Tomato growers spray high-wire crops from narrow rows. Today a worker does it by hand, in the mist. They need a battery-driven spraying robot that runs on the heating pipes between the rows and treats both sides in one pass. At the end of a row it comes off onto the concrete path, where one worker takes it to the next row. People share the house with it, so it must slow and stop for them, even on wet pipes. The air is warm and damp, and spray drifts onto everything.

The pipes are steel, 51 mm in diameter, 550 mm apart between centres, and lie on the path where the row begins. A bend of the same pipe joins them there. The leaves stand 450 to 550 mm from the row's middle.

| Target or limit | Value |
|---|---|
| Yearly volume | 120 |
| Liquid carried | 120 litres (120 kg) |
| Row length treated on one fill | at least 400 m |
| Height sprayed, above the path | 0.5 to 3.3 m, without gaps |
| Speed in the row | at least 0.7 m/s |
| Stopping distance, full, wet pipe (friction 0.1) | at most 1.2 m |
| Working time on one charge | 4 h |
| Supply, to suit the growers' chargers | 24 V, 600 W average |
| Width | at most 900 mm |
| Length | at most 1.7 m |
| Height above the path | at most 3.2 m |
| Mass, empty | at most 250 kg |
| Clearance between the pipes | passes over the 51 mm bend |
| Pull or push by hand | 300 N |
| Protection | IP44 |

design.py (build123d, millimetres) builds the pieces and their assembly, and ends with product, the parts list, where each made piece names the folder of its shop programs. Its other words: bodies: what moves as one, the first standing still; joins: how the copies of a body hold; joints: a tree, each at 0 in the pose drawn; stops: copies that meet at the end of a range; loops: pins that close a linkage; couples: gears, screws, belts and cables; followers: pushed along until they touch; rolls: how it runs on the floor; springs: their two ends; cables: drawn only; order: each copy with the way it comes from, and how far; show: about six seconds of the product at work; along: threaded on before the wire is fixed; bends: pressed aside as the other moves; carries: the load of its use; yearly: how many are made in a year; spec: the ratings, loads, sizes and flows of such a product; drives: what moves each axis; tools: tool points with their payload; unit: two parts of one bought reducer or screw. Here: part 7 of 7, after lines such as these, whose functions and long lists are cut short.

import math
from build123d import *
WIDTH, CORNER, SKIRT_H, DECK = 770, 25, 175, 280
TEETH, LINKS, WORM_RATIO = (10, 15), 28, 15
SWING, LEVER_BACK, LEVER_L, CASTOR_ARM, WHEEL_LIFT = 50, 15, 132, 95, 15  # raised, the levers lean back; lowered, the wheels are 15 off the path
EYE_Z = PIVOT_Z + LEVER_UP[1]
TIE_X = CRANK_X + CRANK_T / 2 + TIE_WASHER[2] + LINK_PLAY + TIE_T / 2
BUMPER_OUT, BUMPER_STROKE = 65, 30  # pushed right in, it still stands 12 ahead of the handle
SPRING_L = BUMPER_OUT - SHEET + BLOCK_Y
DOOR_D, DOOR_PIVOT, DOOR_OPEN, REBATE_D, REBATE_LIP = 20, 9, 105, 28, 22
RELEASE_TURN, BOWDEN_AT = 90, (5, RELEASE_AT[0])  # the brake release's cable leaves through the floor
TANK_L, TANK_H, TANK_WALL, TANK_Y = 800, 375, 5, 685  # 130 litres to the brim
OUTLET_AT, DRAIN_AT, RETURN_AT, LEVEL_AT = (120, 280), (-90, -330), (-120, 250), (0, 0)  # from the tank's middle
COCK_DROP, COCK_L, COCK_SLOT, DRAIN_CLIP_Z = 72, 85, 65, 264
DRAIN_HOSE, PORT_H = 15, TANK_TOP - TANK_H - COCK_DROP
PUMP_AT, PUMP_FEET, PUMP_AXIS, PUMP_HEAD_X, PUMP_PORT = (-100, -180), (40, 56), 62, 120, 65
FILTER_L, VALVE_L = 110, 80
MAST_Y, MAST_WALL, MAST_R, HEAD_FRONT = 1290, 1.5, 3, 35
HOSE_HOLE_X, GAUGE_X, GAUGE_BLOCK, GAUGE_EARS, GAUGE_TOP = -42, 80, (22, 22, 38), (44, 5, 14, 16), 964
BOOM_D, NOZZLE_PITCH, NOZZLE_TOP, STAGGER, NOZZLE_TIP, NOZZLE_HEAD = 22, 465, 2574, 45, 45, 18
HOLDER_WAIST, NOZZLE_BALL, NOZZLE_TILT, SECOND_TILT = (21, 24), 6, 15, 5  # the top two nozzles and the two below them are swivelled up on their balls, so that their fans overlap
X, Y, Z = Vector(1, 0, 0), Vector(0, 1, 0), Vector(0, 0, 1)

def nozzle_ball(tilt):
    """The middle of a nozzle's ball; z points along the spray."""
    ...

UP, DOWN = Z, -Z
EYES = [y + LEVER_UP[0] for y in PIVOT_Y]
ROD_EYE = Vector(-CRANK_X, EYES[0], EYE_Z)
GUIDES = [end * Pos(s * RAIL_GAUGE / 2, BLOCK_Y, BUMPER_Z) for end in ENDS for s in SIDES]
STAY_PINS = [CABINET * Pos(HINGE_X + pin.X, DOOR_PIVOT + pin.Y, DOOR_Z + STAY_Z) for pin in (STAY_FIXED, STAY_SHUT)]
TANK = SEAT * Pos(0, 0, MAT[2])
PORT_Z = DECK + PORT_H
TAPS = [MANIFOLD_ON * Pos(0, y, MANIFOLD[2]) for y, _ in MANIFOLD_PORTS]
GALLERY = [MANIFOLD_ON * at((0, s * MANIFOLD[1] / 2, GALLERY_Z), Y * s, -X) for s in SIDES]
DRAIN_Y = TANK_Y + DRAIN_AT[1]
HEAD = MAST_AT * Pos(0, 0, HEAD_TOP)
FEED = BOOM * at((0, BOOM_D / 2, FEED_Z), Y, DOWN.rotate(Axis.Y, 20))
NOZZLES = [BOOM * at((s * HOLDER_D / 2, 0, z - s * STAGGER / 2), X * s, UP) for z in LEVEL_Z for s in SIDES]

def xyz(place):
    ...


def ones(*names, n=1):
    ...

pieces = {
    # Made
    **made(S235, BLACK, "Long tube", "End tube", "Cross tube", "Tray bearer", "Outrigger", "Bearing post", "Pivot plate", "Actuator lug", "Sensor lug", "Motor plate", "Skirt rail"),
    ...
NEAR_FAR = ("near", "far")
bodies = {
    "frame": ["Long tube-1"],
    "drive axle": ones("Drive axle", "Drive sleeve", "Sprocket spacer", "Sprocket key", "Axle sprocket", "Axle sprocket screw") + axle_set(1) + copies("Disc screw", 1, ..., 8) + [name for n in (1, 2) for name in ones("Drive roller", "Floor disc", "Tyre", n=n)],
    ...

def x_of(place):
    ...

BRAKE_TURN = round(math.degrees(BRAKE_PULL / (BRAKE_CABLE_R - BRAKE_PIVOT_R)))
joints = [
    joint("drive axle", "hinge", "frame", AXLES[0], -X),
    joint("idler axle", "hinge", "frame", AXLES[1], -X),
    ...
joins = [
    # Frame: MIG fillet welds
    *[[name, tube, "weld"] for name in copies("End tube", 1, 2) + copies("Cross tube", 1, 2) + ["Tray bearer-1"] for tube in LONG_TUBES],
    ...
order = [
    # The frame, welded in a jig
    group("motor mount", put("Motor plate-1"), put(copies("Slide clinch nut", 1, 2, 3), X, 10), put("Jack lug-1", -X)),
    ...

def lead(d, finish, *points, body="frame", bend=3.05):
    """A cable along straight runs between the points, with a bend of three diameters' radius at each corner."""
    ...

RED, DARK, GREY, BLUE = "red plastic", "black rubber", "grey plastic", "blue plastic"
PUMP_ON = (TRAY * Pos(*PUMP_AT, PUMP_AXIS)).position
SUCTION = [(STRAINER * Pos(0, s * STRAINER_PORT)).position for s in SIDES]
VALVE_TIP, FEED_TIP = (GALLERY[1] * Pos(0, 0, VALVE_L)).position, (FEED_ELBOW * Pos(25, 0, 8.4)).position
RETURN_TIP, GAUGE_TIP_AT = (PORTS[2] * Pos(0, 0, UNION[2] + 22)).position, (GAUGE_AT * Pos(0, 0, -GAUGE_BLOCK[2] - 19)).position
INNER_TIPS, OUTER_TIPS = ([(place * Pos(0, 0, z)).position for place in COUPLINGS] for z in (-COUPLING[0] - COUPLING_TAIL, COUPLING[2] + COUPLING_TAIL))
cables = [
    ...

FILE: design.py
    # Hoses: suction 19 x 25, delivery 13 x 18, return 10 x 14, feed 8 x 12, gauge line 4 x 6, drain 10 x 15
    lead(25, GREY, *[TANK * Pos(OUTLET_AT[0], OUTLET_AT[1] - COCK_L - run, -COCK_DROP) for run in (0, 40)], TANK * Pos(OUTLET_AT[0], 35, -COCK_DROP - 45), SUCTION[1] + Y * 40, SUCTION[1]),
    lead(25, GREY, SUCTION[0], SUCTION[0] - Y * 80, PUMP_ON + (PUMP_HEAD_X, -PUMP_PORT - 90, 0), PUMP_ON + (PUMP_HEAD_X, -PUMP_PORT, 0)),
    lead(18, DARK, PUMP_ON + (PUMP_HEAD_X, PUMP_PORT, 0), PUMP_ON + (PUMP_HEAD_X, PUMP_PORT + 20, 0), GALLERY[0] * Pos(0, 0, FILTER_L + 20), GALLERY[0] * Pos(0, 0, FILTER_L)),
    lead(14, DARK, TAPS[0] * Pos(-40, 0, 26), TAPS[0] * Pos(-90, 0, 26), RETURN_TIP - UP * 110, RETURN_TIP),
    lead(12, DARK, VALVE_TIP, VALVE_TIP + Y * 20, INNER_TIPS[0] - Y * 20, INNER_TIPS[0]),
    lead(12, DARK, OUTER_TIPS[0], OUTER_TIPS[0] + Y * 40, (-85, MAST_Y - 75, 520), (-82, MAST_Y - 58, 1020), HEAD * Pos(HOSE_HOLE_X, 0, -60), HEAD * Pos(HOSE_HOLE_X, 0, 60), FEED_TIP + x_of(FEED) * 70, FEED_TIP),
    lead(6, GREY, TAPS[2] * Pos(0, 0, 19), TAPS[2] * Pos(0, 0, 70), INNER_TIPS[1] + (0, -80, 55), INNER_TIPS[1] - Y * 30, INNER_TIPS[1]),
    lead(6, GREY, OUTER_TIPS[1], OUTER_TIPS[1] + Y * 30, (GAUGE_TIP_AT.X, GAUGE_TIP_AT.Y, 560), GAUGE_TIP_AT),
    lead(DRAIN_HOSE, "#8a8d8c plastic", TANK * Pos(DRAIN_AT[0] - COCK_L, DRAIN_AT[1], -COCK_DROP), (-272, DRAIN_Y, PORT_Z), (-338, DRAIN_Y, 410), (-WIDTH / 2 - 9.8, DRAIN_Y, 295), (-WIDTH / 2 - 9.8, DRAIN_Y, 130), bend=4.2),
]

product = {
    "name": "Greenhouse pipe-rail spraying robot",
    "yearly": 120,
    "pieces": pieces,
    "bodies": bodies,
    "joins": joins,
    "joints": joints,
    "loops": [{"between": ["actuator rod", "near rocker"], "at": xyz(ROD_EYE), "axis": [1, 0, 0]},
              {"between": ["stay arm", "door"], "at": xyz(STAY_PINS[1]), "axis": [0, 0, 1]},
              {"between": ["tie bar", "far rocker"], "at": xyz((TIE_X, EYES[1], EYE_Z)), "axis": [1, 0, 0]}],
    "couples": [{"follows": "worm wheel", "drive": "drive axle", "between": ["Motor sprocket-1", "Axle sprocket-1"], "belt": "Chain-1"},
                {"follows": "motor rotor", "drive": "worm wheel", "ratio": WORM_RATIO, "between": ["Motor rotor-1", "Worm wheel-1"], "unit": True},
                {"follows": "brake lever", "drive": "brake release", "ratio": BRAKE_TURN / RELEASE_TURN, "cable": True}],
    "stops": [*[{"joint": f"{end} bumper", "at": 0, "between": ones("Striker", "Guide block", n=n)} for end, n in zip(NEAR_FAR, (1, 3))],
              *[{"joint": f"{end} bumper", "at": BUMPER_STROKE, "between": [f"Bumper rib-{n}", f"{end.title()} skirt-1"]} for end, n in zip(NEAR_FAR, (2, 4))],
              {"joint": "door", "at": DOOR_OPEN, "between": ["Stay arm-1", "Stay track-1"]}],
    "followers": [{"joint": f"plunger {n}", "between": ones("Switch plunger", "Striker", n=n), "toward": -1} for n in range(1, 5)],
    "springs": [{"copy": f"Bumper spring-{k + 1}", "from": ["frame", xyz(guide)], "to": [f"{NEAR_FAR[k // 2]} bumper", xyz(guide * Pos(0, -SPRING_L, 0))]} for k, guide in enumerate(GUIDES)],
    "bends": [["Door gasket-1", "Door-1"]],
    "rolls": {"along": [0, 1, 0], "wheels": [["drive axle", "Tyre-1"], ["drive axle", "Tyre-2"], ["idler axle", "Idler wheel-1"], ["idler axle", "Idler wheel-2"]], "driven_by": "drive axle"},
    "drives": [{"joint": "drive axle", "by": ["Motor stator-1", "Motor rotor-1"], "rated": 18.5, "peak": 37, "speed": 800, "brake": True},
               {"joint": "lift", "by": ["Lift actuator-1", "Actuator rod-1"], "rated": 6000, "peak": 6000, "speed": 5, "brake": True},
               {"joint": "fan", "by": ["Fan frame-1", "Fan rotor-1"], "rated": 0.006, "peak": 0.012, "speed": 13800}],
    "tools": [{"on": "Tank-1", "at": xyz(TANK * Pos(0, 0, TANK_H / 2)), "payload_kg": 120}],
    "cables": cables,
    "order": order,
    "show": [{"move": {"drive axle": 360, "fan": 1440}, "seconds": 1.5, "steady": True}, {"move": {"pointer": 110}, "seconds": 0.3},
             {"move": {"drive axle": 0, "fan": 2880}, "seconds": 1.5, "steady": True}, {"move": {"pointer": 0}, "seconds": 0.2},
             {"move": {"lift": 85}, "seconds": 1}, {"move": {"lift": 0}, "seconds": 0.6},
             {"move": {"latch": 90}, "seconds": 0.3}, {"move": {"door": 100}, "seconds": 0.8}, {"move": {"door": 0}, "seconds": 0.6}, {"move": {"latch": 0}, "seconds": 0.2}],
    "carries": [{"on": ["Tank seat-1"], "newtons": 1260}],
    "spec": {"grams": 220000,
             "volts": 24, "watts": 600, "ip": 44, "run_hours": 4,
             "work": [{"drive": "lift", "by": "motor", "out": "near rocker", "travel": SWING, "newtons": 420000, "rated": 6000}],  # lifts the robot with a full tank
             "loads": [{"on": "Handle tube-1", "newtons": 300, "way": [0, -1, 0]}, {"in": "Manifold-1", "bar": 5}, {"in": "Feed pipe-1", "bar": 5}],
             "flows": [{"of": "water", "bar": 5, "in": xyz(GALLERY[0] * Pos(0, 0, FILTER_L - 2)), "out": xyz(GALLERY[1] * Pos(0, 0, VALVE_L - 2)), "bore": 6},
                       {"of": "water", "bar": 3, "in": xyz(FEED_TIP - x_of(FEED) * 2), "out": xyz(NOZZLES[0] * nozzle_ball(NOZZLE_TILT) * Pos(0, 0, NOZZLE_HEAD)), "bore": 3.5}]},
}
